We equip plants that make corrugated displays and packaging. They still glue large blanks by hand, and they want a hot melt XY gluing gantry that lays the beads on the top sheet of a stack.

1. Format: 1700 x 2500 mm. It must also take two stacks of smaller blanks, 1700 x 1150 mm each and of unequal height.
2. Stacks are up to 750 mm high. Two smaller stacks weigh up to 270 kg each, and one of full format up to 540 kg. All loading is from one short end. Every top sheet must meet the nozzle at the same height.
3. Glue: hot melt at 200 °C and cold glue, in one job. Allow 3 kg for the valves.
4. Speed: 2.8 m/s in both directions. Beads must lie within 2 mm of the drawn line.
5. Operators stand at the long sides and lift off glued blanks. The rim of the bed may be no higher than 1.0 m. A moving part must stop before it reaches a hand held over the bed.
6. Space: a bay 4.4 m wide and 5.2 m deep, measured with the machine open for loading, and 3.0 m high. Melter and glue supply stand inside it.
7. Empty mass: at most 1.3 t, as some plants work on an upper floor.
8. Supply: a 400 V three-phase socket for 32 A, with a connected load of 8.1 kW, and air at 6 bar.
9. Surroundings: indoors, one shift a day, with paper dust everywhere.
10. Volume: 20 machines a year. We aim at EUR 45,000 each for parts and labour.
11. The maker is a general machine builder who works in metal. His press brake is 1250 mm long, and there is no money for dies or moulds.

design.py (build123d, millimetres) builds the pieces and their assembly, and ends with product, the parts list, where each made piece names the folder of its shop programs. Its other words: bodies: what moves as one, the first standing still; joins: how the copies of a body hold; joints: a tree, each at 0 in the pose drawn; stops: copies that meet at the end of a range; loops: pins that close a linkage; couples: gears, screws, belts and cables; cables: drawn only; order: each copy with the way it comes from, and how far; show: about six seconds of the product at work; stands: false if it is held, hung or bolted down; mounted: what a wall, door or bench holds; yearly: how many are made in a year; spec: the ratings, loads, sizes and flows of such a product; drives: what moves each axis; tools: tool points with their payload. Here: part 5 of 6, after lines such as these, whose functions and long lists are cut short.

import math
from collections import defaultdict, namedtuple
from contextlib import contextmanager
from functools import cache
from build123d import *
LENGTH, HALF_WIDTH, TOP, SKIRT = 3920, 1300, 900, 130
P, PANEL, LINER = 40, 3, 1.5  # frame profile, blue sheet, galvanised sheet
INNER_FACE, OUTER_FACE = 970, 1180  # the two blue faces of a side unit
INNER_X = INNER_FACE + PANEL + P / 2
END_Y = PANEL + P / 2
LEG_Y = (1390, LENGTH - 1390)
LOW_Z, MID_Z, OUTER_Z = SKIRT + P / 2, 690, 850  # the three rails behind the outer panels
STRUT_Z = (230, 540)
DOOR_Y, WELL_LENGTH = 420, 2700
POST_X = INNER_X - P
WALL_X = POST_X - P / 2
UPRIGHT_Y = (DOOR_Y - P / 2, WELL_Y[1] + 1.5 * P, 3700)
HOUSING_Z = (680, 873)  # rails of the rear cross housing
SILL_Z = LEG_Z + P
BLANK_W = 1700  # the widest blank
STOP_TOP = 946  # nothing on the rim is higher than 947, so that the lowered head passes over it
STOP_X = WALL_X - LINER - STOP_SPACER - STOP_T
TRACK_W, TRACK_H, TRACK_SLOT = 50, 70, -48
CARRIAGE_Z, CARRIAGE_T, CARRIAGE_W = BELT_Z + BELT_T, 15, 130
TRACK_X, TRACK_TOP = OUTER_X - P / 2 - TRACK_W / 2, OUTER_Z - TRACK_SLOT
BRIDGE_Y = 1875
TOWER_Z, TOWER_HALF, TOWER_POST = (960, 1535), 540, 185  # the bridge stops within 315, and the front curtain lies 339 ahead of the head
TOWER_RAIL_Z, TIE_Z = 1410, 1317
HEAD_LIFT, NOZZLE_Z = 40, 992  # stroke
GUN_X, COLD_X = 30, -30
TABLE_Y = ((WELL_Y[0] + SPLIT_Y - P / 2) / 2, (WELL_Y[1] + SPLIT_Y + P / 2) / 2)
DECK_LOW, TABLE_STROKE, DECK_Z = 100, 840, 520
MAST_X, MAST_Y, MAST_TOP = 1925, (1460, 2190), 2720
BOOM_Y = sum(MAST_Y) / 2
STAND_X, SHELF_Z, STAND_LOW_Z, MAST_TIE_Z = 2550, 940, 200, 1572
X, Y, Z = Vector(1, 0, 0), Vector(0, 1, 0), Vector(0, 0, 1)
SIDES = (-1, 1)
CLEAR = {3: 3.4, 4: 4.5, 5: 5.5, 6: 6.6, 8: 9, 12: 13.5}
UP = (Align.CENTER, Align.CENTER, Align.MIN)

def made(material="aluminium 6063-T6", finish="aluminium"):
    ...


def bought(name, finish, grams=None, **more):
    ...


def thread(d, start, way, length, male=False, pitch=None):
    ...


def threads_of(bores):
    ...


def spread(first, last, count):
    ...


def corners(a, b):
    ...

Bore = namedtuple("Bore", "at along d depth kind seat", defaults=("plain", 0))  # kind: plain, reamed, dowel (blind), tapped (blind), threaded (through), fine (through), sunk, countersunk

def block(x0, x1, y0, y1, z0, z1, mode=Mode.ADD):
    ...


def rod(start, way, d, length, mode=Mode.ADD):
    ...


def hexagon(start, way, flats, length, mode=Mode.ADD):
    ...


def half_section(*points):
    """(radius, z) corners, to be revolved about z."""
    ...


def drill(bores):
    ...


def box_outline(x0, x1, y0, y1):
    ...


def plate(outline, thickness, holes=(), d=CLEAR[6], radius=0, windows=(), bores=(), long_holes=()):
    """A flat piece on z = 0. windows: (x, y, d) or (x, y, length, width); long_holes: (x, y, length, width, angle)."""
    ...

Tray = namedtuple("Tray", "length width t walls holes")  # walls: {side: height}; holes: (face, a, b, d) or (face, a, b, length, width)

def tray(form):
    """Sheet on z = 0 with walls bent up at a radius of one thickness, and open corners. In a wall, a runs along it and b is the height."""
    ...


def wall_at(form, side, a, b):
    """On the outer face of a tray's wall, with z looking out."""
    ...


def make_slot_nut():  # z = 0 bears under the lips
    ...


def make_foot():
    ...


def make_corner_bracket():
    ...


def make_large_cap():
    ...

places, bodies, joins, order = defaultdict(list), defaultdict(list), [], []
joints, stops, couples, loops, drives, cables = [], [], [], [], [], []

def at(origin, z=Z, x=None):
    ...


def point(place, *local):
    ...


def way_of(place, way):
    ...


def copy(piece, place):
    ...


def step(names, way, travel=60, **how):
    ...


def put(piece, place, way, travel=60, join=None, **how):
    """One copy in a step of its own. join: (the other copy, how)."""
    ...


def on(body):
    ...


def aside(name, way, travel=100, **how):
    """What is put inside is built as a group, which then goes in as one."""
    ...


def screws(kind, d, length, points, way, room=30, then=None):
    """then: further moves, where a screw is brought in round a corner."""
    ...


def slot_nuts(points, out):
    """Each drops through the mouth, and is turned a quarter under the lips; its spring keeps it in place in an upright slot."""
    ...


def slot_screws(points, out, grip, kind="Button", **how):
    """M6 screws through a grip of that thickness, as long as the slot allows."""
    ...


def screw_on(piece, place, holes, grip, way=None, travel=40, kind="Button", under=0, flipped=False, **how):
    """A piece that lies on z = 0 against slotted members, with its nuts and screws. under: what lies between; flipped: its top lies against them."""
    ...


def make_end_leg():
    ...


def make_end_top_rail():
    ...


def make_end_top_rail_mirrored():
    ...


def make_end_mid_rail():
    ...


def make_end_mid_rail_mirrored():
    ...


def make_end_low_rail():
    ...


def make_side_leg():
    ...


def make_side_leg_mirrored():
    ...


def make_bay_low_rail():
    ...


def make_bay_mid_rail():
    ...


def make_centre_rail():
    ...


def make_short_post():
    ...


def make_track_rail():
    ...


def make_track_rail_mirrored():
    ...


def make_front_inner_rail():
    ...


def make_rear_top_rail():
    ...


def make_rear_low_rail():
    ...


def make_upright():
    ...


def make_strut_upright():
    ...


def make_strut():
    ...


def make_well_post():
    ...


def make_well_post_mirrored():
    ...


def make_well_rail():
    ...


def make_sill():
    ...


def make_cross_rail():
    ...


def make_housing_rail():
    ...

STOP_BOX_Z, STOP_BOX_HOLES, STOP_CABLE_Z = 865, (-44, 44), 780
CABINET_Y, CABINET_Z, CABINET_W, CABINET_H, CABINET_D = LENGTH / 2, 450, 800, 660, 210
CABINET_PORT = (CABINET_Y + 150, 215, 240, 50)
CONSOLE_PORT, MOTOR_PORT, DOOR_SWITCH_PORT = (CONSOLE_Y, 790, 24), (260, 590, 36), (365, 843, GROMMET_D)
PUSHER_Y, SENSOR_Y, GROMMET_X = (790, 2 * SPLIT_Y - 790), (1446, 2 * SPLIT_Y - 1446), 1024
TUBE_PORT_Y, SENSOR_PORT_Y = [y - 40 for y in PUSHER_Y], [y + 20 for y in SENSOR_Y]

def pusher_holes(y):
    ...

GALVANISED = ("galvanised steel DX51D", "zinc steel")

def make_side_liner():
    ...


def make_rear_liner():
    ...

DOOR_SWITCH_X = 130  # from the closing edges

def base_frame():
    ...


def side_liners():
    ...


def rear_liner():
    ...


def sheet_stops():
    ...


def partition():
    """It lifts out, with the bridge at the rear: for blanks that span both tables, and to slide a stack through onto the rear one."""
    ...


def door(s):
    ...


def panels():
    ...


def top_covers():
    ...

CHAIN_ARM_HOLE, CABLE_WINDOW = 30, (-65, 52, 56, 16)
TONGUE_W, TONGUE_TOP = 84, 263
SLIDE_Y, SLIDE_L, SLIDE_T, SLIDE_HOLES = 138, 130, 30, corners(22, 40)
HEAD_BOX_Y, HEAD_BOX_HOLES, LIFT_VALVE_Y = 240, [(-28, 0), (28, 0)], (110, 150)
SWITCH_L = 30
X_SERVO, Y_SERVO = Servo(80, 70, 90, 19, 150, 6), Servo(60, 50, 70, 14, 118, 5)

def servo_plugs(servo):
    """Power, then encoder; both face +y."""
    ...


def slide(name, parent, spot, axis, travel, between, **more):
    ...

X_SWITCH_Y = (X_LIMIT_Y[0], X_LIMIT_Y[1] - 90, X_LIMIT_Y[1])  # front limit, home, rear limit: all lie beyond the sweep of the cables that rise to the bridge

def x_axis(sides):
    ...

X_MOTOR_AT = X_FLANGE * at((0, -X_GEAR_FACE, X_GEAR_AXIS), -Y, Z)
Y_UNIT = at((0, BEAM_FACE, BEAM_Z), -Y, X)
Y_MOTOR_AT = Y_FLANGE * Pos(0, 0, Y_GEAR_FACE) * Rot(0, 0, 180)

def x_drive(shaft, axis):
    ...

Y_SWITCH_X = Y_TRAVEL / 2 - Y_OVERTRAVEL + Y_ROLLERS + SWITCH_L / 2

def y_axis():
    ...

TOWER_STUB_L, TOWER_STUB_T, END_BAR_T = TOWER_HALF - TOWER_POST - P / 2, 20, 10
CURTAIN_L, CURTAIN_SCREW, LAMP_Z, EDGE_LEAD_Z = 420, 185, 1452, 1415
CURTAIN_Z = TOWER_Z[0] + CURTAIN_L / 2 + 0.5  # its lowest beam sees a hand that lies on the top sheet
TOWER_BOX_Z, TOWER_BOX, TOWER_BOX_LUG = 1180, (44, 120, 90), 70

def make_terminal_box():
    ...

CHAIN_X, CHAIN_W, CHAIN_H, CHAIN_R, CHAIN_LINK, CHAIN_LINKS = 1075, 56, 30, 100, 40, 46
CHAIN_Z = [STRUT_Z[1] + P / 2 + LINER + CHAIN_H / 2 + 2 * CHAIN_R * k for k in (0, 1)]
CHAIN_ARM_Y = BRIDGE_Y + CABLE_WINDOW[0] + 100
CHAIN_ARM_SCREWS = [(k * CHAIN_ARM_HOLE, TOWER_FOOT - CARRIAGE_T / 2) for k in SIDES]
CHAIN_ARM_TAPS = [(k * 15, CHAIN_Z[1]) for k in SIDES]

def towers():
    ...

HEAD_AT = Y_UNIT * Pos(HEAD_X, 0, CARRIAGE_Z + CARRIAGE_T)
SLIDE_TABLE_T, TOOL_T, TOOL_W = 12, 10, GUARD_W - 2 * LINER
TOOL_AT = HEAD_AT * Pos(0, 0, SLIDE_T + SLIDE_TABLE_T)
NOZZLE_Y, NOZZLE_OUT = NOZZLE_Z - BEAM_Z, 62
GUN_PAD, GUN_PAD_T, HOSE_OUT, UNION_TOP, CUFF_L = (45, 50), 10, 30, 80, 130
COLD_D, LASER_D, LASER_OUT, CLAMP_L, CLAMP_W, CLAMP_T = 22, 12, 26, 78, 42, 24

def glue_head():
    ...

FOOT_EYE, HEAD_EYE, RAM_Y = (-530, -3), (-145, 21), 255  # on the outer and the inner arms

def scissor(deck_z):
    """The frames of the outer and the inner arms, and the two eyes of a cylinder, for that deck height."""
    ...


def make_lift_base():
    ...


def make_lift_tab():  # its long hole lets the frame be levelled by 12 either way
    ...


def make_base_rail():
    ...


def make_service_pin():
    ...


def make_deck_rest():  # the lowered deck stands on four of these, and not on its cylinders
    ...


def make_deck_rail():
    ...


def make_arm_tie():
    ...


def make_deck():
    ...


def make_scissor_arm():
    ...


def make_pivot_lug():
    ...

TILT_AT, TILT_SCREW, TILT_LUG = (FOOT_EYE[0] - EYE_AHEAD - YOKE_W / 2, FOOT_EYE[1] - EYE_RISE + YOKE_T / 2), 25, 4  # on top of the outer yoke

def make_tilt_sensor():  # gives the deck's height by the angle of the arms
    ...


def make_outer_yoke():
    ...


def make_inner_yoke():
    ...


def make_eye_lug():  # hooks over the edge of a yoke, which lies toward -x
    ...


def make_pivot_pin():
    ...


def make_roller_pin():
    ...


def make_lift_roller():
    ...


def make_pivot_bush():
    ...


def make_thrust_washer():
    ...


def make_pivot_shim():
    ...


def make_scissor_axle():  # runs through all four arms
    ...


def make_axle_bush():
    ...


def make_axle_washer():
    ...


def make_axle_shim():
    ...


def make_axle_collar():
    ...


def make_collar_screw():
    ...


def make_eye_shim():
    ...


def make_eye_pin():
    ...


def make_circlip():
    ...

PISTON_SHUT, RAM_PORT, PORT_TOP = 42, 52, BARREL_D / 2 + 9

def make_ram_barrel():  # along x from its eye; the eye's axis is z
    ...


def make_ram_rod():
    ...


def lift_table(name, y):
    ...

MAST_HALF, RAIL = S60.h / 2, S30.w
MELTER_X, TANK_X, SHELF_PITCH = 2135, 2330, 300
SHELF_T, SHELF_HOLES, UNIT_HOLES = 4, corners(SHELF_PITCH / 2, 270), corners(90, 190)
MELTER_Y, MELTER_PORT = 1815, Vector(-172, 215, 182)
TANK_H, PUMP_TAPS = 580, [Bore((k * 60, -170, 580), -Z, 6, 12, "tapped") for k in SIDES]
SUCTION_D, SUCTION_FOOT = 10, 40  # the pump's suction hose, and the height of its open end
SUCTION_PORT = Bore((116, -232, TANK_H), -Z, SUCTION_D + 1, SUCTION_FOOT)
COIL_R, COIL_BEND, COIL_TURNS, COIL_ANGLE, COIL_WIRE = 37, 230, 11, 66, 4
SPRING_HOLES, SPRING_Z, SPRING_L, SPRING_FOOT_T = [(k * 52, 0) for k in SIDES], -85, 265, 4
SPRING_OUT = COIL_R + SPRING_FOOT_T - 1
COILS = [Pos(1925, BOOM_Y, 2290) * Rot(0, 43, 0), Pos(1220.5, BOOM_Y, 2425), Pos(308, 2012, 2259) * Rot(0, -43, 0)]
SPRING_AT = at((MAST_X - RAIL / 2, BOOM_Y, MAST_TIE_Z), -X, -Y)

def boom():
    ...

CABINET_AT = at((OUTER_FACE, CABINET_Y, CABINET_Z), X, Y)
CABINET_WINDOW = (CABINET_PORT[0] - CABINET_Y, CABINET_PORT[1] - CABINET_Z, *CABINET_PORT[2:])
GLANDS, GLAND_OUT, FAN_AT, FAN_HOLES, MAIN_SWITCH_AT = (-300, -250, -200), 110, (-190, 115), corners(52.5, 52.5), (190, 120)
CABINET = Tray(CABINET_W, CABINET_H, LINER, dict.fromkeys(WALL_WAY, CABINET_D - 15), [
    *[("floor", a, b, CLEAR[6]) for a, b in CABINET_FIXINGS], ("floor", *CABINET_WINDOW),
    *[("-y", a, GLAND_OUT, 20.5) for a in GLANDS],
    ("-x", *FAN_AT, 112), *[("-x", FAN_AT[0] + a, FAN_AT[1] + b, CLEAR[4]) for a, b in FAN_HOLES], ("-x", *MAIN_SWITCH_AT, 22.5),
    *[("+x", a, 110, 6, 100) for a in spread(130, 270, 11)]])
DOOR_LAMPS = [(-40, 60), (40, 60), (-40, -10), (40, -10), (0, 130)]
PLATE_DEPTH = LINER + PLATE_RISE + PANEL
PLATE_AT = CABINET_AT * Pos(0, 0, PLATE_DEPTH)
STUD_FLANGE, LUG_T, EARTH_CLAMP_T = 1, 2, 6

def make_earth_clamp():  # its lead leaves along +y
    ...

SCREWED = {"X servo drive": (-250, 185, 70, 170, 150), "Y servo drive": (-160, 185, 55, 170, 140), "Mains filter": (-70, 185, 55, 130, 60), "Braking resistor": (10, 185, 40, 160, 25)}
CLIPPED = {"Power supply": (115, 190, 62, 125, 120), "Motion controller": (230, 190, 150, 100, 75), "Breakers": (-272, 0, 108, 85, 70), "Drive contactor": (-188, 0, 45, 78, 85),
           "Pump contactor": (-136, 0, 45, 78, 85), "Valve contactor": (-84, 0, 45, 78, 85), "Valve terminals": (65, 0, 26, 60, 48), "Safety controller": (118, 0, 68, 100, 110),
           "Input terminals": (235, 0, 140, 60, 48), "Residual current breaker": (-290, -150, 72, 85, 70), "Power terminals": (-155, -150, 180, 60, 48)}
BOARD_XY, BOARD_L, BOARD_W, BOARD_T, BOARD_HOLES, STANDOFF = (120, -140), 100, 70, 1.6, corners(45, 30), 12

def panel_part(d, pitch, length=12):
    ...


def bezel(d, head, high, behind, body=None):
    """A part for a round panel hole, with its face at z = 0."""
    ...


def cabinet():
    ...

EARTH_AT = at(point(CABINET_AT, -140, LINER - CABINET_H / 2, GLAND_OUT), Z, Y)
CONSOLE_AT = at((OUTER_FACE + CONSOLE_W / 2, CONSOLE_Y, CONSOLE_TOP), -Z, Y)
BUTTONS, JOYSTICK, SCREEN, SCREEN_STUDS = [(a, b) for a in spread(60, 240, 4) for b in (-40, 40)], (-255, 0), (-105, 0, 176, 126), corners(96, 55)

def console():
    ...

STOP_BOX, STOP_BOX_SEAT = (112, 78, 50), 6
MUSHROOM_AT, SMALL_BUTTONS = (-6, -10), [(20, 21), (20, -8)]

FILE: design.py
STOP_BOX_THREADS = [thread(22, (*MUSHROOM_AT, STOP_BOX[2]), -Z, 12, pitch=1)] + [thread(12, (x + 8, y, STOP_BOX[2]), -Z, 12, pitch=1) for x, y in SMALL_BUTTONS]


@bought("control station housing 112 x 78 x 50 with contact blocks and M12 plug, 24 V", "#d0d2d0 plastic", 220, material="PC", threads=STOP_BOX_THREADS)
def make_stop_box():
    w, h, d = STOP_BOX
    with BuildPart() as part:
        with BuildSketch():
            RectangleRounded(w, h, 7)
        extrude(amount=d)
        fillet(part.edges().group_by(Axis.Z)[-1], 2)
        with BuildSketch(Plane.XY.offset(d - 12)):  # seam of the lid
            RectangleRounded(w + 2, h + 2, 8)
            RectangleRounded(w - 2, h - 2, 6, mode=Mode.SUBTRACT)
        extrude(amount=1, mode=Mode.SUBTRACT)
        rod((0, -h / 2, 25), -Y, 16, 18)
        rod((*MUSHROOM_AT, d), -Z, 22, 36, Mode.SUBTRACT)
        for x, y in SMALL_BUTTONS:
            rod((x + 8, y, d), -Z, 12, 22, Mode.SUBTRACT)
        for x in STOP_BOX_HOLES:
            drill([Bore((x, TOP - P / 2 - STOP_BOX_Z, d), -Z, 6, d, "sunk", d - STOP_BOX_SEAT)])
            rod((x, -27, d), -Z, 8, 2, Mode.SUBTRACT)  # lid screw
    return part.part


@bought("emergency stop mushroom 40 mm, 2 break contacts, 24 V", "#d8281c plastic", 45, material="PC", threads=panel_part(22, 1))
def make_stop_button():
    with BuildPart() as part:
        revolve(half_section((0, -30), (10, -30), (10, -12), (11, -12), (11, 0), (15, 0), (15, 10), (12, 12), (12, 22), (20, 25), (20, 34), (16, 40), (0, 42)), Axis.Z)
    return part.part


@bought("push button 12 mm, 24 V", "black plastic", 8, material="PC", threads=panel_part(12, 1))
def make_small_button():
    return bezel(12, 19, 6, 20)


def stop_boxes():
    for s in SIDES:
        for e, y in zip(SIDES, (0, LENGTH)):
            place, out = stop_box_at(s, e), Y * e
            put("Stop box", place, out)
            slot_screws([Vector(s * TRACK_X + x, y - e * PANEL, TOP - P / 2) for x in STOP_BOX_HOLES], out, PANEL + STOP_BOX_SEAT, "Cap", room=60)
            put("Stop button", place * Pos(*MUSHROOM_AT, STOP_BOX[2]), out)
            step([copy("Small button", place * Pos(a + 8, b, STOP_BOX[2])) for a, b in SMALL_BUTTONS], out, 70)


def stop_box_at(s, e):
    return at((s * TRACK_X, LENGTH / 2 + e * LENGTH / 2, STOP_BOX_Z), Y * e, -X * e)


PUSHER, PUSHER_STROKE, PUSHER_Z = "pneumatic cylinder, bore 16, stroke 25, single-acting with return spring, extended non-rotating rod, with foot", 25, 24
PUSHER_FACE, PUSHER_REST = WALL_X + 8, BLANK_W / 2 + 10
PUSHER_HOME = PUSHER_REST + STOP_X - BLANK_W  # here a pad presses the widest blank on the opposite stops


@bought(PUSHER, "aluminium", 190, material="aluminium")
def make_pusher_body():  # x from its face, away from the well; both of its edges have fixing holes
    with BuildPart() as part:
        block(0, 70, -34, 34, 0, 5)
        block(0, 70, -16, 16, 0, 40)
        block(0, 8, -16, 16, 0, STOP_TOP - TOP)
        rod((8, 0, PUSHER_Z), X, 16, 10 + PUSHER_STROKE, Mode.SUBTRACT)
        block(0, 8, -4.03, 4.03, PUSHER_Z - 4.03, PUSHER_Z + 4.03, Mode.SUBTRACT)
        drill([Bore((x - PUSHER_FACE, k * y, 0), Z, CLEAR[6], 5) for x, y in pusher_holes(0) for k in SIDES])
    return part.part


@bought(PUSHER, "stainless steel", 50, material="stainless steel")
def make_pusher_rod():
    with BuildPart() as part:
        rod((8 + PUSHER_STROKE, 0, PUSHER_Z), X, 15.94, 10)
        pad = PUSHER_REST - PUSHER_FACE
        block(pad, 9 + PUSHER_STROKE, -4, 4, PUSHER_Z - 4, PUSHER_Z + 4)
        block(pad, pad + 3, -22, 22, 4, STOP_TOP - TOP)
    return part.part


@bought("through-beam light sensor 24 V on its bracket", "#b8bcc0 plastic", 40, material="PC")
def make_height_sensor():  # looks along -x, over the top sheet
    with BuildPart() as part:
        block(-18, 12, -11, 11, 0, 4)
        block(-18, -7, -11, 11, 0, STOP_TOP - TOP)
        rod((-18, 0, 38), X, 8, 1, Mode.SUBTRACT)
        drill([Bore((0, 0, 0), Z, CLEAR[6], 4)])
    return part.part


JUNCTION_Z = 853


@bought("junction box 24 V for two safety switches, M12", "black plastic", 30, material="PBT-GF30")
def make_door_junction():
    with BuildPart() as part:
        block(-9, 14, -15, 15, 0, 22)
        fillet(part.edges().filter_by(Axis.Z), 4)
        drill([Bore((0, 0, 22), -Z, 6, 22, "sunk", 14)])
    return part.part


def rim_fittings():
    for s in SIDES:
        for row, y, sensor_y in zip(("front", "rear"), PUSHER_Y, SENSOR_Y):
            name, place = f"{row} {'left' if s < 0 else 'right'} pusher", at((s * PUSHER_FACE, y, TOP), Z, X * s)
            barrel = copy("Pusher body", place)
            with on(name):
                pad = copy("Pusher rod", place)
            step([barrel, pad], Z)
            slot_screws([Vector(s * a, b, TOP - PANEL) for a, b in pusher_holes(y)], Z, PANEL + 5)
            slide(name, "frame", point(place, 0, 0, PUSHER_Z), -X * s, (0, PUSHER_STROKE), [[barrel, pad]] * 2)
            drives.append({"joint": name, "by": [barrel, pad], "rated": 100, "peak": 120, "speed": 150, "brake": False})
            put("Height sensor", at((s * POST_X, sensor_y, TOP), Z, X * s), Z)
            slot_screws([Vector(s * POST_X, sensor_y, TOP - PANEL)], Z, PANEL + 4)
    screw_on("Door junction", at((POST_X, DOOR_Y, JUNCTION_Z), -Y, X), [(0, 0)], 8, kind="Cap", path=[(0, -30, 0), (0, 0, 200)])


PACK_AT, PACK_SHELF_Y = Pos(0, 3470, HOUSING_Z[0] + P / 2 + PANEL), (UPRIGHT_Y[1], LENGTH - END_Y)
PACK_TAPS = [Bore((x, y, 0), Z, 6, 14, "tapped") for x, y in corners(200, 55)]
PACK_SHELF_HOLES = [(k * 220, y) for k in SIDES for y in PACK_SHELF_Y]
OIL_X, OIL_DROP_Y = spread(-36, 36, 4), 3290


@made(*GALVANISED)
def make_pump_shelf():
    return plate(box_outline(-260, 260, PACK_SHELF_Y[0] - 15, PACK_SHELF_Y[1] + 15), PANEL, PACK_SHELF_HOLES + [(x, PACK_AT.position.Y + y) for x, y in corners(200, 55)], windows=[(0, OIL_DROP_Y, 110, 40)])


@bought("hydraulic power pack 400 V 2.2 kW, gear pump 180 bar, relief valve 200 bar, 8 litre tank, two lift and two lowering valves 24 V", "#3c4650 paint", 32000, material="steel", threads=threads_of(PACK_TAPS))
def make_power_pack():
    with BuildPart() as part:
        block(-230, 230, -70, 70, 0, 22)
        block(-55, 55, -80, 80, 0, 165)
        rod((55, 0, 95), X, 170, 290)
        block(130, 240, 60, 125, 55, 135)
        with BuildSketch(Plane.YZ.offset(-55)):
            with Locations((0, 95)):
                RectangleRounded(190, 165, 25)
        extrude(amount=-300)
        for x in (-28, 28):
            for z in (60, 120):
                rod((x, 80, z), Y, 36, 70)
        for x in OIL_X:
            hexagon((x, -80, 70), -Y, 19, 16)
        drill(PACK_TAPS)
    return part.part


AIR_AT = {"Air regulator": Pos(INNER_X, 2380, LOW_Z + P / 2), "Valve block": Pos(INNER_X, 1700, LOW_Z + P / 2)}
AIR_HOLES = [(0, -48), (0, 48)]


def air_foot():
    block(-18, 18, -58, 58, 0, 4)
    drill([Bore((x, y, 0), Z, CLEAR[6], 4) for x, y in AIR_HOLES])


@bought("filter regulator G1/4 with dump valve and pressure switch 24 V, 6 bar", "#5a6470 plastic", 480, material="aluminium")
def make_air_regulator():
    with BuildPart() as part:
        air_foot()
        rod((0, 0, 4), Z, 36, 80)
        block(-19, 25, -32, 32, 84, 130)
        rod((0, 0, 130), Z, 34, 45)
        rod((25, 0, 107), X, 40, 22)
    return part.part


@bought("valve terminal, four 3/2 solenoid valves 24 V", "#5a6470 plastic", 420, material="aluminium")
def make_valve_block():
    with BuildPart() as part:
        air_foot()
        block(-18, 45, -38, 38, 4, 30)
        for y in spread(-28, 28, 4):
            block(-18, 45, y - 8, y + 8, 30, 70)
    return part.part


TRAY_Y, TRAY_Z, TRAY_W = (1995, 3245, 3725), STRUT_Z[1] + P / 2, 96  # in two lengths, as the brake is 1250 long
TRAY_AT, EXTENSION_AT = (at((INNER_X + (P + TRAY_W) / 2, (a + b) / 2, TRAY_Z), Z, Y) for a, b in zip(TRAY_Y, TRAY_Y[1:]))
CHAIN_FOOT_Y, CHAIN_BRACKET = 2030, 40
TRAY_FIXINGS = [(y - TRAY_AT.position.Y, 38) for y in (LEG_Y[1], UPRIGHT_Y[1])]
EXTENSION_FIXINGS = [(UPRIGHT_Y[2] - EXTENSION_AT.position.Y, z) for z in (16, 40)]
CHAIN_FOOT = [(CHAIN_FOOT_Y - TRAY_AT.position.Y, TRAY_AT.position.X - CHAIN_X + k * 15) for k in SIDES]
CHAIN_TRAY = Tray(TRAY_Y[1] - TRAY_Y[0], TRAY_W, LINER, {"-y": 50, "+y": 50}, [("+y", a, b, CLEAR[6]) for a, b in TRAY_FIXINGS] + [("floor", a, b, CLEAR[6]) for a, b in CHAIN_FOOT])
TRAY_EXTENSION = CHAIN_TRAY._replace(length=TRAY_Y[2] - TRAY_Y[1] - 1, holes=[("+y", a, b, CLEAR[6]) for a, b in EXTENSION_FIXINGS])


@made(*GALVANISED)
def make_chain_tray():
    return tray(CHAIN_TRAY)


@made(*GALVANISED)
def make_tray_extension():
    return tray(TRAY_EXTENSION)


CHAIN_ENDS = (CHAIN_FOOT_Y + CHAIN_BRACKET, CHAIN_ARM_Y + CHAIN_BRACKET)
CHAIN_BEND_Y = round((CHAIN_LINKS * CHAIN_LINK - math.pi * CHAIN_R + sum(CHAIN_ENDS)) / 2)
CHAIN_WALL = 7


def chain_end(taps):
    """End bracket of the energy chain, whose links leave along +x."""
    with BuildPart() as part:
        for k in SIDES:
            block(-25, CHAIN_BRACKET, k * (CHAIN_W / 2 - CHAIN_WALL), k * CHAIN_W / 2, -CHAIN_H / 2, CHAIN_H / 2)
        block(-25, 25, -CHAIN_W / 2, CHAIN_W / 2, -CHAIN_H / 2, CHAIN_WALL - CHAIN_H / 2)
        drill(taps)
    return part.part


CHAIN_FOOT_TAPS = [Bore((0, k * 15, -CHAIN_H / 2), Z, 6, 7, "threaded") for k in SIDES]
CHAIN_SIDE_TAPS = [Bore((k * 15, CHAIN_W / 2, 0), -Y, 6, 7, "threaded") for k in SIDES]


@bought(f"energy chain 42 x 24, R {CHAIN_R}, {CHAIN_LINKS} links of {CHAIN_LINK}, with its fixed end", "black plastic", material="PA6-GF30", threads=threads_of(CHAIN_FOOT_TAPS))
def make_chain_fixed_end():
    return chain_end(CHAIN_FOOT_TAPS)


@bought("moving end for energy chain 42 x 24", "black plastic", material="PA6-GF30", threads=threads_of(CHAIN_SIDE_TAPS))
def make_chain_moving_end():
    return chain_end(CHAIN_SIDE_TAPS)

def services():
    for piece, place in AIR_AT.items():
        screw_on(piece, place, AIR_HOLES, 4)
    for s in SIDES:
        screw_on("Terminal box", at((s * INNER_X, FIELD_BOX_Y, FIELD_BOX_Z), Y, -X), [(0, k * TOWER_BOX_LUG) for k in SIDES], 4)
    spots = [point(TRAY_AT, a, CHAIN_TRAY.width / 2, b) for a, b in TRAY_FIXINGS]
    slot_nuts(spots, X)
    with aside("chain tray", None, path=[(0, 0, 10), (0, -200, 0), (0, 0, 500)]):
        put("Chain tray", TRAY_AT, Z)
        put("Chain fixed end", at((CHAIN_X, CHAIN_FOOT_Y, CHAIN_Z[0]), Z, Y), Z)
        screws("Button", 6, 8, [point(TRAY_AT, a, b, 0) for a, b in CHAIN_FOOT], -Z)
    slot_screws(spots, X, LINER)
    spots = [point(EXTENSION_AT, a, TRAY_W / 2, b) for a, b in EXTENSION_FIXINGS]
    slot_nuts(spots, X)
    put("Tray extension", EXTENSION_AT, None, path=[(0, 0, 60), (0, -200, 0), (0, 0, 500)])
    slot_screws(spots, X, LINER)
    screw_on("Earth clamp", EARTH_CLAMPS["frame"], [(0, 0)], EARTH_CLAMP_T)


EARTH_CLAMPS = {"frame": Pos(INNER_X, 2130, LOW_Z + P / 2), "bridge": at((TRACK_X, BRIDGE_Y - TOWER_POST + P / 2, 1040), Y, -X), "boom": at((MAST_X - MAST_HALF, MAST_Y[1], 320), -X, Y)}


def chain_arm():
    arm = at((TRACK_X - CARRIAGE_W / 2, CHAIN_ARM_Y, 0), -X, -Y)
    put("Chain arm", arm, -X)
    screws("Button", 6, 12, [point(arm, a, z, PANEL) for a, z in CHAIN_ARM_SCREWS], -X)
    put("Chain moving end", at((CHAIN_X, CHAIN_ARM_Y, CHAIN_Z[1]), Z, Y), X)
    screws("Button", 6, 10, [point(arm, a, z, PANEL) for a, z in CHAIN_ARM_TAPS], -X)


def power_pack():
    screw_on("Pump shelf", Pos(0, 0, HOUSING_Z[0] + P / 2), PACK_SHELF_HOLES, PANEL, way=Y, travel=800)
    put("Power pack", PACK_AT, Z, 250)
    screws("Button", 6, 16, [point(PACK_AT, b.at) - Z * PANEL for b in PACK_TAPS], -Z)


# ================================================================ cables, tubes and hoses
LEAD, POWER, FEEDBACK, SIGNAL, AIR, WIRE = "black rubber", "#e8761c plastic", "#3f9a48 plastic", "grey plastic", "#3d8fd6 plastic", "#20408c plastic"
SAFETY, EARTH = "#e0b010 plastic", "#9cc02c plastic"


def tagged(way):
    """A body's name among the points holds for those after it."""
    body, spots = "frame", []
    for item in way:
        if isinstance(item, str):
            body = item
        else:
            spots.append((body, Vector(item)))
    return spots


def cable(d, finish, through):
    cables.append({"d": d, "finish": finish, "through": [[body, [round(v, 1) for v in spot], [round(v, 3) for v in way.normalized()]] for body, spot, way in through]})


def laid(d, way):
    """Straight runs between the points, with bends of three and a half diameters' radius."""
    spots = tagged(way)
    runs = [b - a for (_, a), (_, b) in zip(spots, spots[1:])]
    through = [(*spots[0], runs[0])]
    for (body, corner), before, after in zip(spots[1:], runs, runs[1:]):
        reach = min(3.5 * d * math.tan(math.radians(before.get_angle(after)) / 2), before.length / 2, after.length / 2)
        for run, k in ((before, -1), (after, 1)):
            spot = corner + run.normalized() * (k * reach)
            if (spot - through[-1][1]).length > 1:
                through.append((body, spot, run))
    return through + [(*spots[-1], runs[-1])]


def hung(way, first, last):
    """A free curve through the points, which leaves along first and arrives along last."""
    spots = tagged(way)
    ways = [(b - a).normalized() + (c - b).normalized() for (_, a), (_, b), (_, c) in zip(spots, spots[1:], spots[2:])]
    return [(*spot, along) for spot, along in zip(spots, [first, *ways, last])]


def route(d, finish, *way):
    cable(d, finish, laid(d, way))


def on_plate(*points):
    return [point(PLATE_AT, *p) for p in points]


def terminal(name, side, offset, depth=18):
    """On the upper (1) or lower (-1) face of a device in the cabinet."""
    x, y, _, h, _ = {**SCREWED, **CLIPPED, "Valve board": (*BOARD_XY, BOARD_L, BOARD_W, 0)}[name]
    return Vector(x + offset, y + side * h / 2, depth)


UPPER_DUCT, LOWER_DUCT, PORT_Z = 72, -78, CABINET_PORT[1]
CABINET_WIRES = [
    (("Residual current breaker", 1, 20), ("Breakers", -1, -30), LEAD),
    (("Breakers", 1, 44), ("Mains filter", -1, -16), LEAD),
    (("Mains filter", -1, 16), ("Drive contactor", 1, 12), LEAD),
    (("Drive contactor", 1, -14), ("X servo drive", -1, 24), LEAD),
    (("Drive contactor", 1, 0), ("Y servo drive", -1, 18), LEAD),
    (("Breakers", 1, -40), ("Pump contactor", 1, 0), LEAD),
    (("Breakers", 1, 10), ("Power supply", -1, -18), LEAD),
    (("Breakers", -1, 30), ("Power terminals", 1, -60), LEAD),
    (("X servo drive", -1, 12), ("Braking resistor", -1, 12), LEAD),
    (("Power supply", -1, 6), ("Motion controller", -1, -55), WIRE),
    (("Power supply", -1, 20), ("Safety controller", 1, -22), WIRE),
    (("Power supply", -1, -6), ("Input terminals", 1, 55), WIRE),
    (("Motion controller", -1, -20), ("Input terminals", 1, 20), WIRE),
    (("Motion controller", -1, 20), ("X servo drive", -1, -10), FEEDBACK),
    (("Motion controller", -1, 40), ("Y servo drive", -1, -6), FEEDBACK),
    (("Safety controller", 1, 26), ("Input terminals", 1, -50), WIRE),
    (("Safety controller", -1, -20), ("Drive contactor", -1, 8), WIRE),
    (("Safety controller", -1, 0), ("Pump contactor", -1, 12), WIRE),
    (("Safety controller", -1, -28), ("Valve contactor", -1, 14), WIRE),
    (("Safety controller", 1, -10), ("X servo drive", -1, -22), SAFETY),  # quick stop at once, torque off 0.3 s later
    (("Safety controller", 1, 2), ("Y servo drive", -1, -18), SAFETY),
    (("Safety controller", 1, 14), ("Motion controller", -1, -38), SAFETY),
    (("Power supply", -1, -26), ("Valve contactor", 1, -10), WIRE),
    (("Valve contactor", -1, -4), ("Valve terminals", -1, -8), WIRE),
    (("Motion controller", -1, -65), ("Valve terminals", 1, 0), WIRE),
    (("Valve terminals", -1, 8), ("Valve board", 1, 32), WIRE),
    (("Input terminals", -1, -50), ("Valve board", 1, 0), WIRE),
]


def cabinet_wiring():
    for k, (a, b, finish) in enumerate(CABINET_WIRES):
        a, b = (terminal(*end, 14 + 4 * (k % 3)) for end in (a, b))
        duct = (UPPER_DUCT if a.Y > 0 else LOWER_DUCT) + 3.5 * (k // 3 - 4)
        route(3, finish, *on_plate(a, (a.X, duct, a.Z), (b.X, duct, b.Z), b))
    switch_tip = point(CABINET_AT * wall_at(CABINET, "-x", *MAIN_SWITCH_AT), 0, 0, -45)
    feed, fan = terminal("Power terminals", -1, -60), terminal("Power supply", 1, -15)
    route(8, LEAD, switch_tip + Z * 10, switch_tip + Z * 85, *on_plate((-355, 275, 162), (-355, -80, 162), (-355, -80, 22), (-310, -80, 22), terminal("Residual current breaker", 1, -20, 22)))
    route(4, LEAD, *on_plate(fan, (fan.X, 305, 18), (-382, 305, 18), (-382, -100, 18), (-382, -100, 60), (-382, FAN_AT[0] + 60, 60)))
    earth, lug = point(PLATE_AT, terminal("Power terminals", -1, 80)), point(EARTH_AT, 21, 0, STUD_FLANGE + 3)
    route(4, EARTH, earth, earth - Z * 70, (lug.X, earth.Y, earth.Z - 70), (lug.X, earth.Y, lug.Z), lug)
    for k, (a, b) in enumerate(DOOR_LAMPS):
        tip, start = Vector(a - CABINET_W / 4 - 0.5, -b, CABINET_D - 40 - PLATE_DEPTH), Vector(180 + 8 * k, 0, 48)
        route(4, LEAD, *on_plate(start, (start.X, 0, 115 + 4 * k), (tip.X, tip.Y, 115 + 4 * k), tip))
    for k in SIDES:
        output = terminal("Valve board", -1, k * 27, 16)
        route(4, LEAD, *on_plate(output, output - Y * 25, (BOARD_XY[0], output.Y - 50, 16)))  # into the head cable
    glands = [CABINET_AT * wall_at(CABINET, "-y", a, GLAND_OUT) for a in GLANDS]
    x, y, _ = glands[0].position
    route(12, SIGNAL, switch_tip - Z * 10, (switch_tip.X, switch_tip.Y, 420), (x, y, 250), (x, y, 6), (x + 300, y, 6), (x + 300, MAINS_PLUG.Y - 200, 6), MAINS_PLUG - Y * 100, MAINS_PLUG)
    return glands, feed


MAINS_PLUG = Vector(OUTER_FACE + GLAND_OUT + 300, 3000, 37)


@bought("plug IEC 60309, 400 V 32 A, three phases, neutral and earth", "#c0281e plastic", 280, material="PA6")
def make_mains_plug():
    with BuildPart() as part:
        revolve(half_section((0, 0), (12, 0), (15, 30), (31, 55), (31, 115), (37, 117), (37, 125), (31.5, 125), (31.5, 170), (28, 170), (28, 127), (0, 127)), Axis.Z)
        with Locations((0, 0, 127)), PolarLocations(15.15, 5):
            Cylinder(3, 40, align=UP)
    return part.part


def from_cabinet(k, end, lane_x, lane_z):
    """From a terminal, through the k-th place in the port, up to a lane in the right side unit."""
    a, b, y = CABINET_WINDOW[0] - 100 + 22 * k, CABINET_WINDOW[1], CABINET_PORT[0] - 100 + 22 * k
    if end.Y > 0:
        riser, duct = -30 + 12 * (k % 5), UPPER_DUCT - 8
        inside = [end, (end.X, duct, end.Z), (riser, duct, end.Z), (riser, -170, end.Z), (a, b, end.Z)]
    else:
        inside = [end, (end.X, end.Y - 36, end.Z), (end.X, end.Y - 70, 60), (a, b, 60)]
    return [*on_plate(*inside), (lane_x, y, PORT_Z), (lane_x, y, lane_z)]


FIELD_BOX_Y, FIELD_BOX_Z, CROSSING_Y = LEG_Y[0] + P / 2, 400, 3745


def field_port(s, k, lane):
    """From a lane into one of the twelve glands in the side of a side unit's terminal box."""
    y, z = FIELD_BOX_Y + 15 + 30 * (k % 3), FIELD_BOX_Z + 45 - 30 * (k // 3)
    return [(s * lane, y, z), (s * (INNER_X + TOWER_BOX[0] / 2), y, z)]


def crossing(k, lane_x, lane_z, to_x):
    """From a lane in the right side unit, up and through the rear housing."""
    y, z = CROSSING_Y + 14 * k, 730
    return [(lane_x, y, lane_z), (lane_x, y, z), (to_x, y, z)]


def field_wiring():
    for s in SIDES:
        for k, (e, lane) in enumerate(zip(SIDES, (TRACK_X, TRACK_X - 8))):
            plug, port = point(stop_box_at(s, e), 0, -STOP_BOX[1] / 2 - 18, 25), field_port(s, 9 + k, lane)
            inside = plug.Y - e * 120
            route(5, LEAD, plug, (plug.X, plug.Y, STOP_CABLE_Z), (plug.X, inside, STOP_CABLE_Z), (s * lane, inside, port[0][2]), *port)
        for k, (y, hole) in enumerate(zip(SENSOR_Y, SENSOR_PORT_Y)):
            z, end = FIELD_BOX_Z + 40, (s * INNER_X, FIELD_BOX_Y + TOWER_BOX[2], FIELD_BOX_Z + 40)
            top = [(s * (POST_X - 7), y, TOP + 25), (s * GROMMET_X, hole, TOP + 25), (s * GROMMET_X, hole, 830), (s * INNER_X, hole, 780)]
            route(4, LEAD, *top, *([(s * INNER_X, hole, z), end] if k else [(s * INNER_X, hole, FIELD_BOX_Z + TOWER_BOX[1] / 2)]))
        for k, y in enumerate(PUSHER_Y):
            x, z, lane, hole = s * (PUSHER_FACE + 50), TOP + PUSHER_Z, 1028 + 6 * k, TUBE_PORT_Y[k]
            valve = Vector(INNER_X + 30, AIR_AT["Valve block"].position.Y + spread(-28, 28, 4)[k + s + 1], LOW_Z + P / 2 + 70)
            top = [(x, y - 16, z), (x, hole, z), (s * GROMMET_X, hole, z), (s * GROMMET_X, hole, 830), (s * INNER_X, hole, 780), (s * INNER_X, hole, 495), (s * lane, hole, 495)]
            low = 480 if s < 0 else 495
            round_back = crossing(k, lane, low, -lane)[::-1] if s < 0 else []
            route(4, AIR, *top, *([(-lane, round_back[0][1], 495)] if s < 0 else []), *round_back, (lane, valve.Y, low), (lane, valve.Y, 300), (valve.X, valve.Y, 270), valve)
    for k, (y, lane) in enumerate(zip(X_SWITCH_Y, (1118, 1130, 1124))):
        x, port = TRACK_X - TRACK_W / 2 - 4, field_port(1, k, lane)
        route(4, LEAD, (x, y, OUTER_Z - 9), (x, y, 812), (port[0][0], y, 812), (port[0][0], y, port[0][2]), *port)
    port, (hole_y, hole_z, _) = field_port(1, 3, 1060), DOOR_SWITCH_PORT
    route(4, LEAD, (POST_X + 8, DOOR_Y - 22, hole_z), (POST_X + 8, hole_y, hole_z), (1060, hole_y, hole_z), (1060, hole_y, port[0][2]), *port)
    groove, post = SILL_Z + P - 6, WALL_X + 7
    for s in SIDES:
        y = DOOR_Y + P / 2 + s * 3
        start = [(s * DOOR_SWITCH_X + 20, DOOR_Y + P / 2, groove)] + [(x, y - 3 * (s < 0), groove) for x in (0, DOOR_SWITCH_X + 60) if s < 0]
        route(4, SAFETY, *start, (300, y, groove), (post, y, groove), (post, y, 885), (post, y, 905), (post + 5, DOOR_Y - 11 + s * 3, 905), (post + 5, DOOR_Y - 11 + s * 3, JUNCTION_Z + 15))
    clamp = point(EARTH_CLAMPS["frame"], 0, 20, 3)
    route(4, EARTH, *from_cabinet(9.5, terminal("Power terminals", -1, 66), 1040, clamp.Z), (clamp.X, CABINET_PORT[0] + 110, clamp.Z), clamp)
    mast, clamp = point(EARTH_CLAMPS["boom"], 0, 20, 3), point(EARTH_CLAMPS["frame"], 8, 12, 3)
    route(4, EARTH, clamp, (1060, clamp.Y, clamp.Z), (1060, clamp.Y, 2), (1780, clamp.Y, 2), (1780, mast.Y, mast.Z - 80), mast - Z * 50, mast)
    regulator, valves = (AIR_AT[name].position for name in ("Air regulator", "Valve block"))
    port = field_port(1, 7, 1050)
    route(4, LEAD, regulator + Vector(0, -24, 130), (INNER_X, regulator.Y - 24, 325), (1050, regulator.Y - 70, port[0][2]), *port)
    route(6, SIGNAL, valves + Vector(0, -38, 20), (INNER_X, FIELD_BOX_Y + 60, valves.Z + 20), (INNER_X, FIELD_BOX_Y + 60, FIELD_BOX_Z - TOWER_BOX[1] / 2))
    inlet, outlet = (regulator + Vector(0, k * 32, 107) for k in (1, -1))
    route(8, AIR, inlet, inlet + Y * 40, (1080, inlet.Y + 40, inlet.Z), (1080, inlet.Y + 40, 4), (1450, inlet.Y + 40, 4), (1450, MAINS_PLUG.Y, 4))
    route(8, AIR, outlet, (INNER_X, valves.Y + 110, outlet.Z), (INNER_X, valves.Y + 110, valves.Z + 20), valves + Vector(0, 38, 20))

    screen = point(CONSOLE_AT, SCREEN[0], 0, 38)
    port_y, port_z, _ = CONSOLE_PORT
    route(8, SIGNAL, *from_cabinet(0, terminal("Motion controller", -1, 0, 42), 1124, 290), (1124, port_y, 290), (1124, port_y, port_z), (screen.X, port_y, port_z), (screen.X, screen.Y, port_z), screen)
    for k, (a, b) in enumerate([*BUTTONS, JOYSTICK]):
        tip, start = point(CONSOLE_AT, a, b, 40 if a > 0 else 55), screen + Vector(b + 5 * (k // 2) - 8, math.copysign(60, a), 0)
        route(4, LEAD, start, (start.X, start.Y, 802), (tip.X, tip.Y, 802), tip)
    port = field_port(1, 11, 1090)
    route(9, SIGNAL, *from_cabinet(1, terminal("Input terminals", -1, -30), 1090, port[0][2]), *port)
    port, way = field_port(-1, 11, 1090), crossing(2, 1090, 330, -1090)
    route(9, SIGNAL, *from_cabinet(5, terminal("Input terminals", -1, 0), 1090, 330), *way, (-1090, way[-1][1], port[0][2]), *port)
    for k, (spot, d, end) in enumerate([((185, 125, 95), 10, terminal("Pump contactor", -1, -6, 45)), ((28, 150, 120), 6, terminal("Valve terminals", -1, 0, 36))]):
        spot, way = point(PACK_AT, spot), crossing(3 + k, 1070 - 15 * k, 300, spot[0])
        route(d, LEAD, *from_cabinet(6 + 3 * k, end, 1070 - 15 * k, 300), *way, (spot.X, way[-1][1], spot.Z), spot)
    for k, (plug, finish, d) in enumerate(zip(servo_plugs(X_SERVO), (POWER, FEEDBACK), (8, 7))):
        plug, y, z = point(X_MOTOR_AT, plug), LENGTH - MOTOR_PORT[0] - 6 + 12 * k, MOTOR_PORT[1]
        lane = 1124, 290 - 15 * k
        route(d, finish, *from_cabinet(7 + k, terminal("X servo drive", -1, 0, 100 + 14 * k), *lane), (lane[0], y, lane[1]), (lane[0], y, z), (plug.X + 10, y, z), (plug.X, y, plug.Z), plug)


def chain_bend(x):
    low, high = CHAIN_Z
    return [("frame", Vector(x, CHAIN_BEND_Y, low), Y), ("frame", Vector(x, CHAIN_BEND_Y + CHAIN_R, low + CHAIN_R), Z), ("frame", Vector(x, CHAIN_BEND_Y, high), -Y)]


def bridge_wiring():
    low, high = CHAIN_Z
    cable(CHAIN_H, "black plastic", [("frame", Vector(CHAIN_X, CHAIN_ENDS[0], low), Y), *chain_bend(CHAIN_X), ("bridge", Vector(CHAIN_X, CHAIN_ENDS[1], high), -Y)])
    box_y, box_top, inner = BRIDGE_Y - TOWER_POST + P / 2, TOWER_BOX_Z + TOWER_BOX[1] / 2, TRACK_X - TOWER_BOX[0] / 2
    riser_x, plugs = TRACK_X - CABLE_WINDOW[1], [point(Y_MOTOR_AT, p) for p in servo_plugs(Y_SERVO)]
    runs = [(8, POWER, terminal("Y servo drive", -1, 0, 100), -70), (7, FEEDBACK, terminal("Y servo drive", -1, 0, 114), -85), (8, SIGNAL, terminal("Input terminals", -1, -15), -50)]
    for k, (d, finish, end, ahead) in enumerate(runs):
        x, y = CHAIN_X - 12 + 12 * k, BRIDGE_Y + ahead
        fixed = [*from_cabinet(2 + k, end, x, 470), (x, TRAY_Y[0] - 60, 470), (x, TRAY_Y[0] - 60, low), (x, CHAIN_ENDS[0], low)]
        rest = [(riser_x, y, plugs[k].Z), plugs[k]] if k < 2 else [(riser_x, y, 975), (TRACK_X, box_y + 60, 1010), (TRACK_X, box_y + 60, TOWER_BOX_Z - TOWER_BOX[1] / 2)]
        moving = ["bridge", (x, CHAIN_ENDS[1], high), (x, y, high), (riser_x, y, 830), *rest]
        cable(d, finish, laid(d, fixed) + chain_bend(x) + laid(d, moving))
    for s in SIDES:
        x = s * TRACK_X
        for e in SIDES:
            for k, (z, reach) in enumerate([(CURTAIN_Z + CURTAIN_SCREW, TOWER_HALF - 36), (EDGE_LEAD_Z, TOWER_HALF + END_BAR_T), (LAMP_Z, TOWER_HALF - 8)]):
                y, lane = box_y + 45 + e * (32 - 12 * k), x + s * 25
                end_on = [(lane, BRIDGE_Y + e * (TOWER_POST + 30), z), (x, BRIDGE_Y + e * (TOWER_POST + 62), z), (x, BRIDGE_Y + e * reach, z)]
                at_base = [(lane, BRIDGE_Y + e * reach, z), (x + s * 16, BRIDGE_Y + e * reach, z)]
                route(3, LEAD, "bridge", (x, y, box_top), (x, y, z), (lane, y, z), *(at_base if z == LAMP_Z else end_on))
    outer, tie, y = TRACK_X + TOWER_BOX[0] / 2, TIE_Z + P / 2 + 4, box_y + 70
    left = [(-outer, y, TOWER_BOX_Z - 40), (-outer - 22, y, TOWER_BOX_Z - 40), (-outer - 22, y, tie + 30), (-TRACK_X, BRIDGE_Y, tie + 30), (-1000, BRIDGE_Y, tie)]
    over = [(1000, BRIDGE_Y, tie), (TRACK_X - 60, BRIDGE_Y + 50, tie), (TRACK_X - 60, BRIDGE_Y + 110, TOWER_Z[1] + 10), (outer + 10, BRIDGE_Y + 110, TOWER_Z[1] + 10)]
    route(8, LEAD, "bridge", *left, *over, (outer + 10, BRIDGE_Y + 110, tie + 40), (outer + 10, y, tie + 40), (outer + 22, y, TOWER_BOX_Z + 40), (outer, y, TOWER_BOX_Z + 40))
    for s in SIDES:
        start = point(Y_UNIT, s * (Y_SWITCH_X + SWITCH_L / 2), TRACK_W / 2 + 4, TRACK_SLOT)
        x = start.X + s * 20
        route(4, LEAD, "bridge", start, (x, start.Y, start.Z), (x, start.Y, TOWER_BOX_Z), (x, start.Y + 30, TOWER_BOX_Z + 30), (s * (outer + 60), start.Y + 30, TOWER_BOX_Z + 30), (s * (outer + 60), box_y + 30, TOWER_BOX_Z + 30), (s * outer, box_y + 30, TOWER_BOX_Z + 30))
    clamp = point(EARTH_CLAMPS["bridge"], 0, 20, 3)
    route(4, EARTH, "bridge", clamp, clamp + Z * 20, (clamp.X, clamp.Y + 25, clamp.Z + 30), (clamp.X, clamp.Y + 25, TOWER_BOX_Z - TOWER_BOX[1] / 2))


def oil_hoses():
    outer, _, foot, head = scissor(DECK_Z)
    for k, (row, y, s) in enumerate((row, y, s) for row, y in zip(("front", "rear"), TABLE_Y) for s in SIDES):
        port, lane, side = point(PACK_AT, OIL_X[k], -96, 70), -895 + 15 * k, y + s * (RAM_Y - 110)
        fixed = [port, (port.X, OIL_DROP_Y, port.Z), (port.X, OIL_DROP_Y, 6.5 + 14 * k), (lane, OIL_DROP_Y, 6.5 + 14 * k), (lane, OIL_DROP_Y - 150, 12), (lane, side, 12), (-720, side, 12)]
        over = [(f"{row} table outer arms", point(outer, x, FOOT_EYE[1] + 10, 0) + Y * side, way_of(outer, X)) for x in (-625, -545)]
        inlet = foot + (head - foot).normalized() * RAM_PORT + Y * (y + s * (RAM_Y - PORT_TOP))
        cable(13, LEAD, laid(13, fixed) + over + [(f"{row} table {'near' if s < 0 else 'far'} barrel", inlet, Y * s)])


def tilt_leads():
    """From the left side unit's terminal box, under the well's rail and over the oil hoses, to the tilt sensors."""
    outer = scissor(DECK_Z)[0]
    for k, (row, y) in enumerate(zip(("front", "rear"), TABLE_Y)):
        lane, rise = 1040 + 12 * k, 1520 + 20 * k
        port = field_port(-1, 3 * k, lane)
        fixed = [*port[::-1], (-lane, rise, port[0][2]), (-lane, rise, 24), (-lane, y, 24), (-720, y, 24)]
        cable(4, LEAD, laid(4, fixed) + [(f"{row} table outer arms", point(outer, TILT_AT[0] - 15, TILT_AT[1] + 12, 0) + Y * y, way_of(outer, X))])


HOSE_D, HOSE_TIE_R = 36, 27  # 4.1 m long; by the fixed spring, the farthest corner of the bed is 3.8 m from the melter
HOSE_SPANS = [  # the middle of the bundle, between the melter, the support springs and the head
    [(1895, 1895, 1385), *[point(SPRING_AT, 0, SPRING_Z + SPRING_L * k / 2, SPRING_OUT) for k in range(3)], "mast rope", (1955, BOOM_Y, 1985)],
    [(1630, BOOM_Y, 2332), "arm rope", (1510, BOOM_Y, 2332)],
    [(845, 1880, 2300), "tip rope", (735, 1930, 2274), (582, 1985, 2285)],
    [(250, 1985, 2050), (302, 1940, 1880), "head", (367, 1878, 1742), (443, 1830, 1603), (482, 1772, 1480)],
]
HOSE_TIES = (HOSE_SPANS[2][2], HOSE_SPANS[3][0], HOSE_SPANS[3][4])


def bundle(inward, sideways):
    """One line of the hanging bundle: set off toward the inside of the arch, and along y."""
    way, half = [], math.radians(COIL_ANGLE / 2)
    for span, coil in zip(HOSE_SPANS, [*COILS, None]):
        way += span + [point(coil, COIL_BEND * math.sin(a), 0, COIL_BEND * (math.cos(a) - 1)) for a in (half, half / 2, 0, -half / 2, -half) if coil]
    middle = hung(way, Vector(-0.3, -0.8, 1), Vector(0.1, -0.3, -1))
    return [(body, spot + inner_side(along) * inward + Y * sideways, along) for body, spot, along in middle]


def inner_side(along):
    return Vector(-along.Z, 0, along.X).normalized()


def hose_ties():
    for body, spot, along in bundle(0, 0):
        if any((spot - Vector(tie)).length < 1 for tie in HOSE_TIES):
            place = at(spot - inner_side(along) * 2, along, inner_side(along))
            turns = [place * Rot(0, 0, angle) for angle in spread(0, 360, 7)]
            cable(6, LEAD, [(body, point(turn, HOSE_TIE_R, 0, 0), way_of(turn, Y)) for turn in turns])


def boom_lines(glands, feed):
    melter, tank = Pos(MELTER_X, MELTER_Y, SHELF_Z + RAIL / 2 + SHELF_T), Pos(TANK_X, MELTER_Y - 15, STAND_LOW_Z + RAIL / 2 + SHELF_T)
    front, box = TOOL_AT * Pos(0, 0, TOOL_T), HEAD_AT * Pos(0, HEAD_BOX_Y, 0)
    port, cuff = point(melter, MELTER_PORT), point(front, GUN_X, UNION_TOP + CUFF_L, HOSE_OUT)
    cable(HOSE_D, LEAD, [("frame", port, Z), *bundle(-9, 0), ("nozzle", cuff, -Z)])
    post_x, post_y, pump = MAST_X + 24, MAST_Y[1] - P / 2, point(tank, 0, PUMP_TAPS[0].at[1], TANK_H + 92)
    valves, regulator = terminal("Valve board", -1, 0, 16) - Y * 50, AIR_AT["Air regulator"].position
    melter_x, melter_y, _ = glands[1].position
    head_x, head_y, _ = glands[2].position
    air_tee = point(HEAD_AT, -20, 330, 20)  # to the lift valve and the hot gun
    lines = [
        (12, 0, [*on_plate(valves, (valves.X, -270, 16)), (head_x, CABINET_Y + valves.X - 60, 180), (head_x, head_y, 180), (head_x, head_y, 6), (1750, head_y, 6), (1750, post_y - 8, 6), (1850, post_y - 8, 240), (post_x, post_y - 8, 300)],
         [("head", point(box, 20, 21, 30), -Z)]),
        (6, -11, [regulator + Vector(25, -24, 92), (1100, regulator.Y - 24, regulator.Z + 92), (1100, regulator.Y - 24, 3), (1700, regulator.Y - 24, 3), (1700, post_y - 20, 3), (1850, post_y - 20, 240), (post_x, post_y - 20, 300)],
         [("head", air_tee, Vector(-1, 0, -0.6)), ("head", point(HEAD_AT, -TONGUE_W / 2 - 13, sum(LIFT_VALVE_Y) / 2 + 70, -CARRIAGE_T / 2), -Z)]),
        (10, 12, [pump + Vector(0, 72, -50), (pump.X, post_y - 32, pump.Z - 50), (post_x, post_y - 32, pump.Z - 50)],
         [("head", point(front, COLD_X + 15, 260, 70), -Z), ("nozzle", point(front, COLD_X, 70, NOZZLE_OUT), -Z)]),
    ]
    for d, sideways, start, end in lines:
        rise = [(post_x, start[-1][1], 1000), (MAST_X - 10, start[-1][1], 1120), (MAST_X - 10, start[-1][1], 1290)]
        cable(d, LEAD, laid(d, start + rise) + [("frame", Vector(MAST_X - 20, 2050, 1395 + sideways), -Y)] + bundle(17, sideways)[1:] + end)
    socket, air = point(melter, -156, -90, 70), point(melter, -148, 60, 90)
    route(10, SIGNAL, *on_plate(feed, (feed.X, -225, 18)), (melter_x, melter_y, 225), (melter_x, melter_y, 5), (1840, melter_y, 5), (1840, melter_y, socket.Z), (socket.X - 60, socket.Y, socket.Z), socket)
    supply = [regulator + Vector(25, 24, 92), (1110, regulator.Y + 24, regulator.Z + 92), (1110, regulator.Y + 24, 3), (1810, regulator.Y + 24, 3)]
    route(6, AIR, *supply, (1810, air.Y, 3), (1810, air.Y, air.Z), air)
    route(6, AIR, air - Z * 30 - X * 2, (post_x, air.Y, air.Z - 30), (post_x, air.Y, pump.Z - 12), (post_x, pump.Y, pump.Z - 12), pump - Z * 12 - X * 25)
    x, y, _ = SUCTION_PORT.at
    route(SUCTION_D, LEAD, *[point(tank, p) for p in ((44, y, TANK_H + 44), (x, y, TANK_H + 44), (x, y, SUCTION_FOOT))])
    leads = [(4, 10, (GUN_X, 64, NOZZLE_OUT + 6), (-14, -45)), (4, -32, (COLD_X - 10, 55, NOZZLE_OUT), (0, -45)), (3, -18, (COLD_X, 28, LASER_OUT), (-70, 10))]
    for d, x, end, bow in leads:  # each bows out, with slack for the head's stroke
        tip = point(front, end)
        cable(d, LEAD, [("head", point(box, x, -8, 46), -Y), ("head", Vector(tip.X + bow[0], tip.Y + bow[1], 1235), -Z), ("nozzle", tip, -Z)])
    gun_air = ["head", air_tee, point(front, 2, 280, 30), point(front, -2, 215, 115), point(front, -4, 150, 140), "nozzle", point(front, -4, 75, 80), point(front, GUN_X - 10, 50, NOZZLE_OUT)]
    cable(4, LEAD, hung(gun_air, -Y, X))  # the gun's valve works its needle with this air
    route(4, LEAD, "head", point(box, -43, 0, 20), point(box, -95, 0, 20), point(HEAD_AT, -95, 180, -CARRIAGE_T / 2), point(HEAD_AT, -TONGUE_W / 2 - 26, 180, -CARRIAGE_T / 2))
    for k, y in enumerate((SLIDE_Y + 40, SLIDE_Y + 40 - HEAD_LIFT)):  # the reed switches
        route(3, LEAD, "head", *[point(HEAD_AT, p) for p in ((30, y, 15), (54 + 6 * k, y, 15), (54 + 6 * k, HEAD_BOX_Y + 10 * k, 15), (43, HEAD_BOX_Y + 10 * k, 15))])
    for y, out in zip((122, 138), (85, 105)):
        port = SLIDE_Y + (50 if out > 90 else -50)
        route(4, AIR, "head", *[point(HEAD_AT, p) for p in ((-TONGUE_W / 2 - 22, y, -CARRIAGE_T / 2), (-out, y, -CARRIAGE_T / 2), (-out, port, 15), (-30, port, 15))])
    heater = [(GUN_X + 25, UNION_TOP + CUFF_L - 10, HOSE_OUT), (GUN_X + 95, 245, HOSE_OUT), (GUN_X + 135, 170, HOSE_OUT), (GUN_X + 45, 115, HOSE_OUT), (GUN_X + 17, 75, HOSE_OUT), (GUN_X + 17, 30, HOSE_OUT)]
    cable(7, "#7a6a58 plastic", hung(["nozzle", *[point(front, p) for p in heater]], Vector(1, 0, 1), -Z))


def wiring():
    put("Mains plug", at(MAINS_PLUG, Y), Z)
    boom_lines(*cabinet_wiring())
    hose_ties()
    field_wiring()
    bridge_wiring()
    oil_hoses()
    tilt_leads()


# ================================================================ the order of assembly
sides = base_frame()
services()
side_liners()
rear_liner()
rear_deck = lift_table("rear table", TABLE_Y[1])
front_deck = lift_table("front table", TABLE_Y[0])
sheet_stops()
power_pack()
x_spindle = x_axis(sides)
top_covers()
partition()
y_axis()
glue_head()
towers()
panels()
x_drive(*x_spindle)
for s in SIDES:
    door(s)
rim_fittings()
stop_boxes()
cabinet()
console()
boom()
wiring()

if __name__ == "__main__":
    assembly = Compound(children=[
        *[place * make_well_rail() for place in places["Well rail"]],  # Well rail
        *[place * make_well_post() for place in places["Well post"]],  # Well post
        *[place * make_well_post_mirrored() for place in places["Well post mirrored"]],  # Well post mirrored
        *[place * make_sill() for place in places["Sill"]],  # Sill
        *[place * make_cross_rail() for place in places["Cross rail"]],  # Cross rail
        *[place * make_slot_nut() for place in places["Slot nut"]],  # Slot nut
        *[place * make_corner_bracket() for place in places["Corner bracket"]],  # Corner bracket
        *[place * make_foot() for place in places["Foot"]],  # Foot
        *[place * make_front_inner_rail() for place in places["Front inner rail"]],  # Front inner rail
        *[place * make_rear_low_rail() for place in places["Rear low rail"]],  # Rear low rail
        *[place * make_upright() for place in places["Upright"]],  # Upright
        *[place * make_strut_upright() for place in places["Strut upright"]],  # Strut upright
        *[place * make_rear_top_rail() for place in places["Rear top rail"]],  # Rear top rail
        *[place * make_strut() for place in places["Strut"]],  # Strut
        *[place * make_side_leg_mirrored() for place in places["Side leg mirrored"]],  # Side leg mirrored
        *[place * make_bay_low_rail() for place in places["Bay low rail"]],  # Bay low rail
        *[place * make_bay_mid_rail() for place in places["Bay mid rail"]],  # Bay mid rail
        *[place * make_short_post() for place in places["Short post"]],  # Short post
        *[place * make_side_leg() for place in places["Side leg"]],  # Side leg
        *[place * make_track_rail_mirrored() for place in places["Track rail mirrored"]],  # Track rail mirrored
        *[place * make_track_rail() for place in places["Track rail"]],  # Track rail
        *[place * make_centre_rail() for place in places["Centre rail"]],  # Centre rail
        *[place * make_end_leg() for place in places["End leg"]],  # End leg
        *[place * make_end_low_rail() for place in places["End low rail"]],  # End low rail
        *[place * make_end_mid_rail() for place in places["End mid rail"]],  # End mid rail
        *[place * make_end_top_rail_mirrored() for place in places["End top rail mirrored"]],  # End top rail mirrored
        *[place * make_large_cap() for place in places["Large cap"]],  # Large cap
        *[place * make_end_mid_rail_mirrored() for place in places["End mid rail mirrored"]],  # End mid rail mirrored
        *[place * make_end_top_rail() for place in places["End top rail"]],  # End top rail
        *[place * make_housing_rail() for place in places["Housing rail"]],  # Housing rail
        *[place * make_air_regulator() for place in places["Air regulator"]],  # Air regulator
        *[place * make_valve_block() for place in places["Valve block"]],  # Valve block
        *[place * make_terminal_box() for place in places["Terminal box"]],  # Terminal box
        *[place * make_chain_tray() for place in places["Chain tray"]],  # Chain tray

        *[place * make_chain_fixed_end() for place in places["Chain fixed end"]],  # Chain fixed end
        *[place * make_tray_extension() for place in places["Tray extension"]],  # Tray extension
        *[place * make_earth_clamp() for place in places["Earth clamp"]],  # Earth clamp
        *[place * make_side_liner() for place in places["Side liner"]],  # Side liner
        *[place * make_rear_liner() for place in places["Rear liner"]],  # Rear liner
        *[place * make_lift_base() for place in places["Lift base"]],  # Lift base
        *[place * make_pivot_lug() for place in places["Pivot lug"]],  # Pivot lug
        *[place * make_base_rail() for place in places["Base rail"]],  # Base rail
        *[place * make_lift_tab() for place in places["Lift tab"]],  # Lift tab
        *[place * make_deck_rest() for place in places["Deck rest"]],  # Deck rest
        *[place * make_service_pin() for place in places["Service pin"]],  # Service pin
        *[place * make_outer_yoke() for place in places["Outer yoke"]],  # Outer yoke
        *[place * make_tilt_sensor() for place in places["Tilt sensor"]],  # Tilt sensor
        *[place * make_eye_lug() for place in places["Eye lug"]],  # Eye lug
        *[place * make_scissor_arm() for place in places["Scissor arm"]],  # Scissor arm
        *[place * make_pivot_bush() for place in places["Pivot bush"]],  # Pivot bush
        *[place * make_axle_bush() for place in places["Axle bush"]],  # Axle bush
        *[place * make_thrust_washer() for place in places["Thrust washer"]],  # Thrust washer
        *[place * make_pivot_shim() for place in places["Pivot shim"]],  # Pivot shim
        *[place * make_pivot_pin() for place in places["Pivot pin"]],  # Pivot pin
        *[place * make_inner_yoke() for place in places["Inner yoke"]],  # Inner yoke
        *[place * make_arm_tie() for place in places["Arm tie"]],  # Arm tie
        *[place * make_axle_washer() for place in places["Axle washer"]],  # Axle washer
        *[place * make_axle_shim() for place in places["Axle shim"]],  # Axle shim
        *[place * make_scissor_axle() for place in places["Scissor axle"]],  # Scissor axle
        *[place * make_axle_collar() for place in places["Axle collar"]],  # Axle collar
        *[place * make_collar_screw() for place in places["Collar screw"]],  # Collar screw
        *[place * make_lift_roller() for place in places["Lift roller"]],  # Lift roller
        *[place * make_roller_pin() for place in places["Roller pin"]],  # Roller pin
        *[place * make_ram_barrel() for place in places["Ram barrel"]],  # Ram barrel
        *[place * make_ram_rod() for place in places["Ram rod"]],  # Ram rod
        *[place * make_eye_pin() for place in places["Eye pin"]],  # Eye pin
        *[place * make_eye_shim() for place in places["Eye shim"]],  # Eye shim
        *[place * make_circlip() for place in places["Circlip"]],  # Circlip
        *[place * make_deck() for place in places["Deck"]],  # Deck
        *[place * make_deck_rail() for place in places["Deck rail"]],  # Deck rail
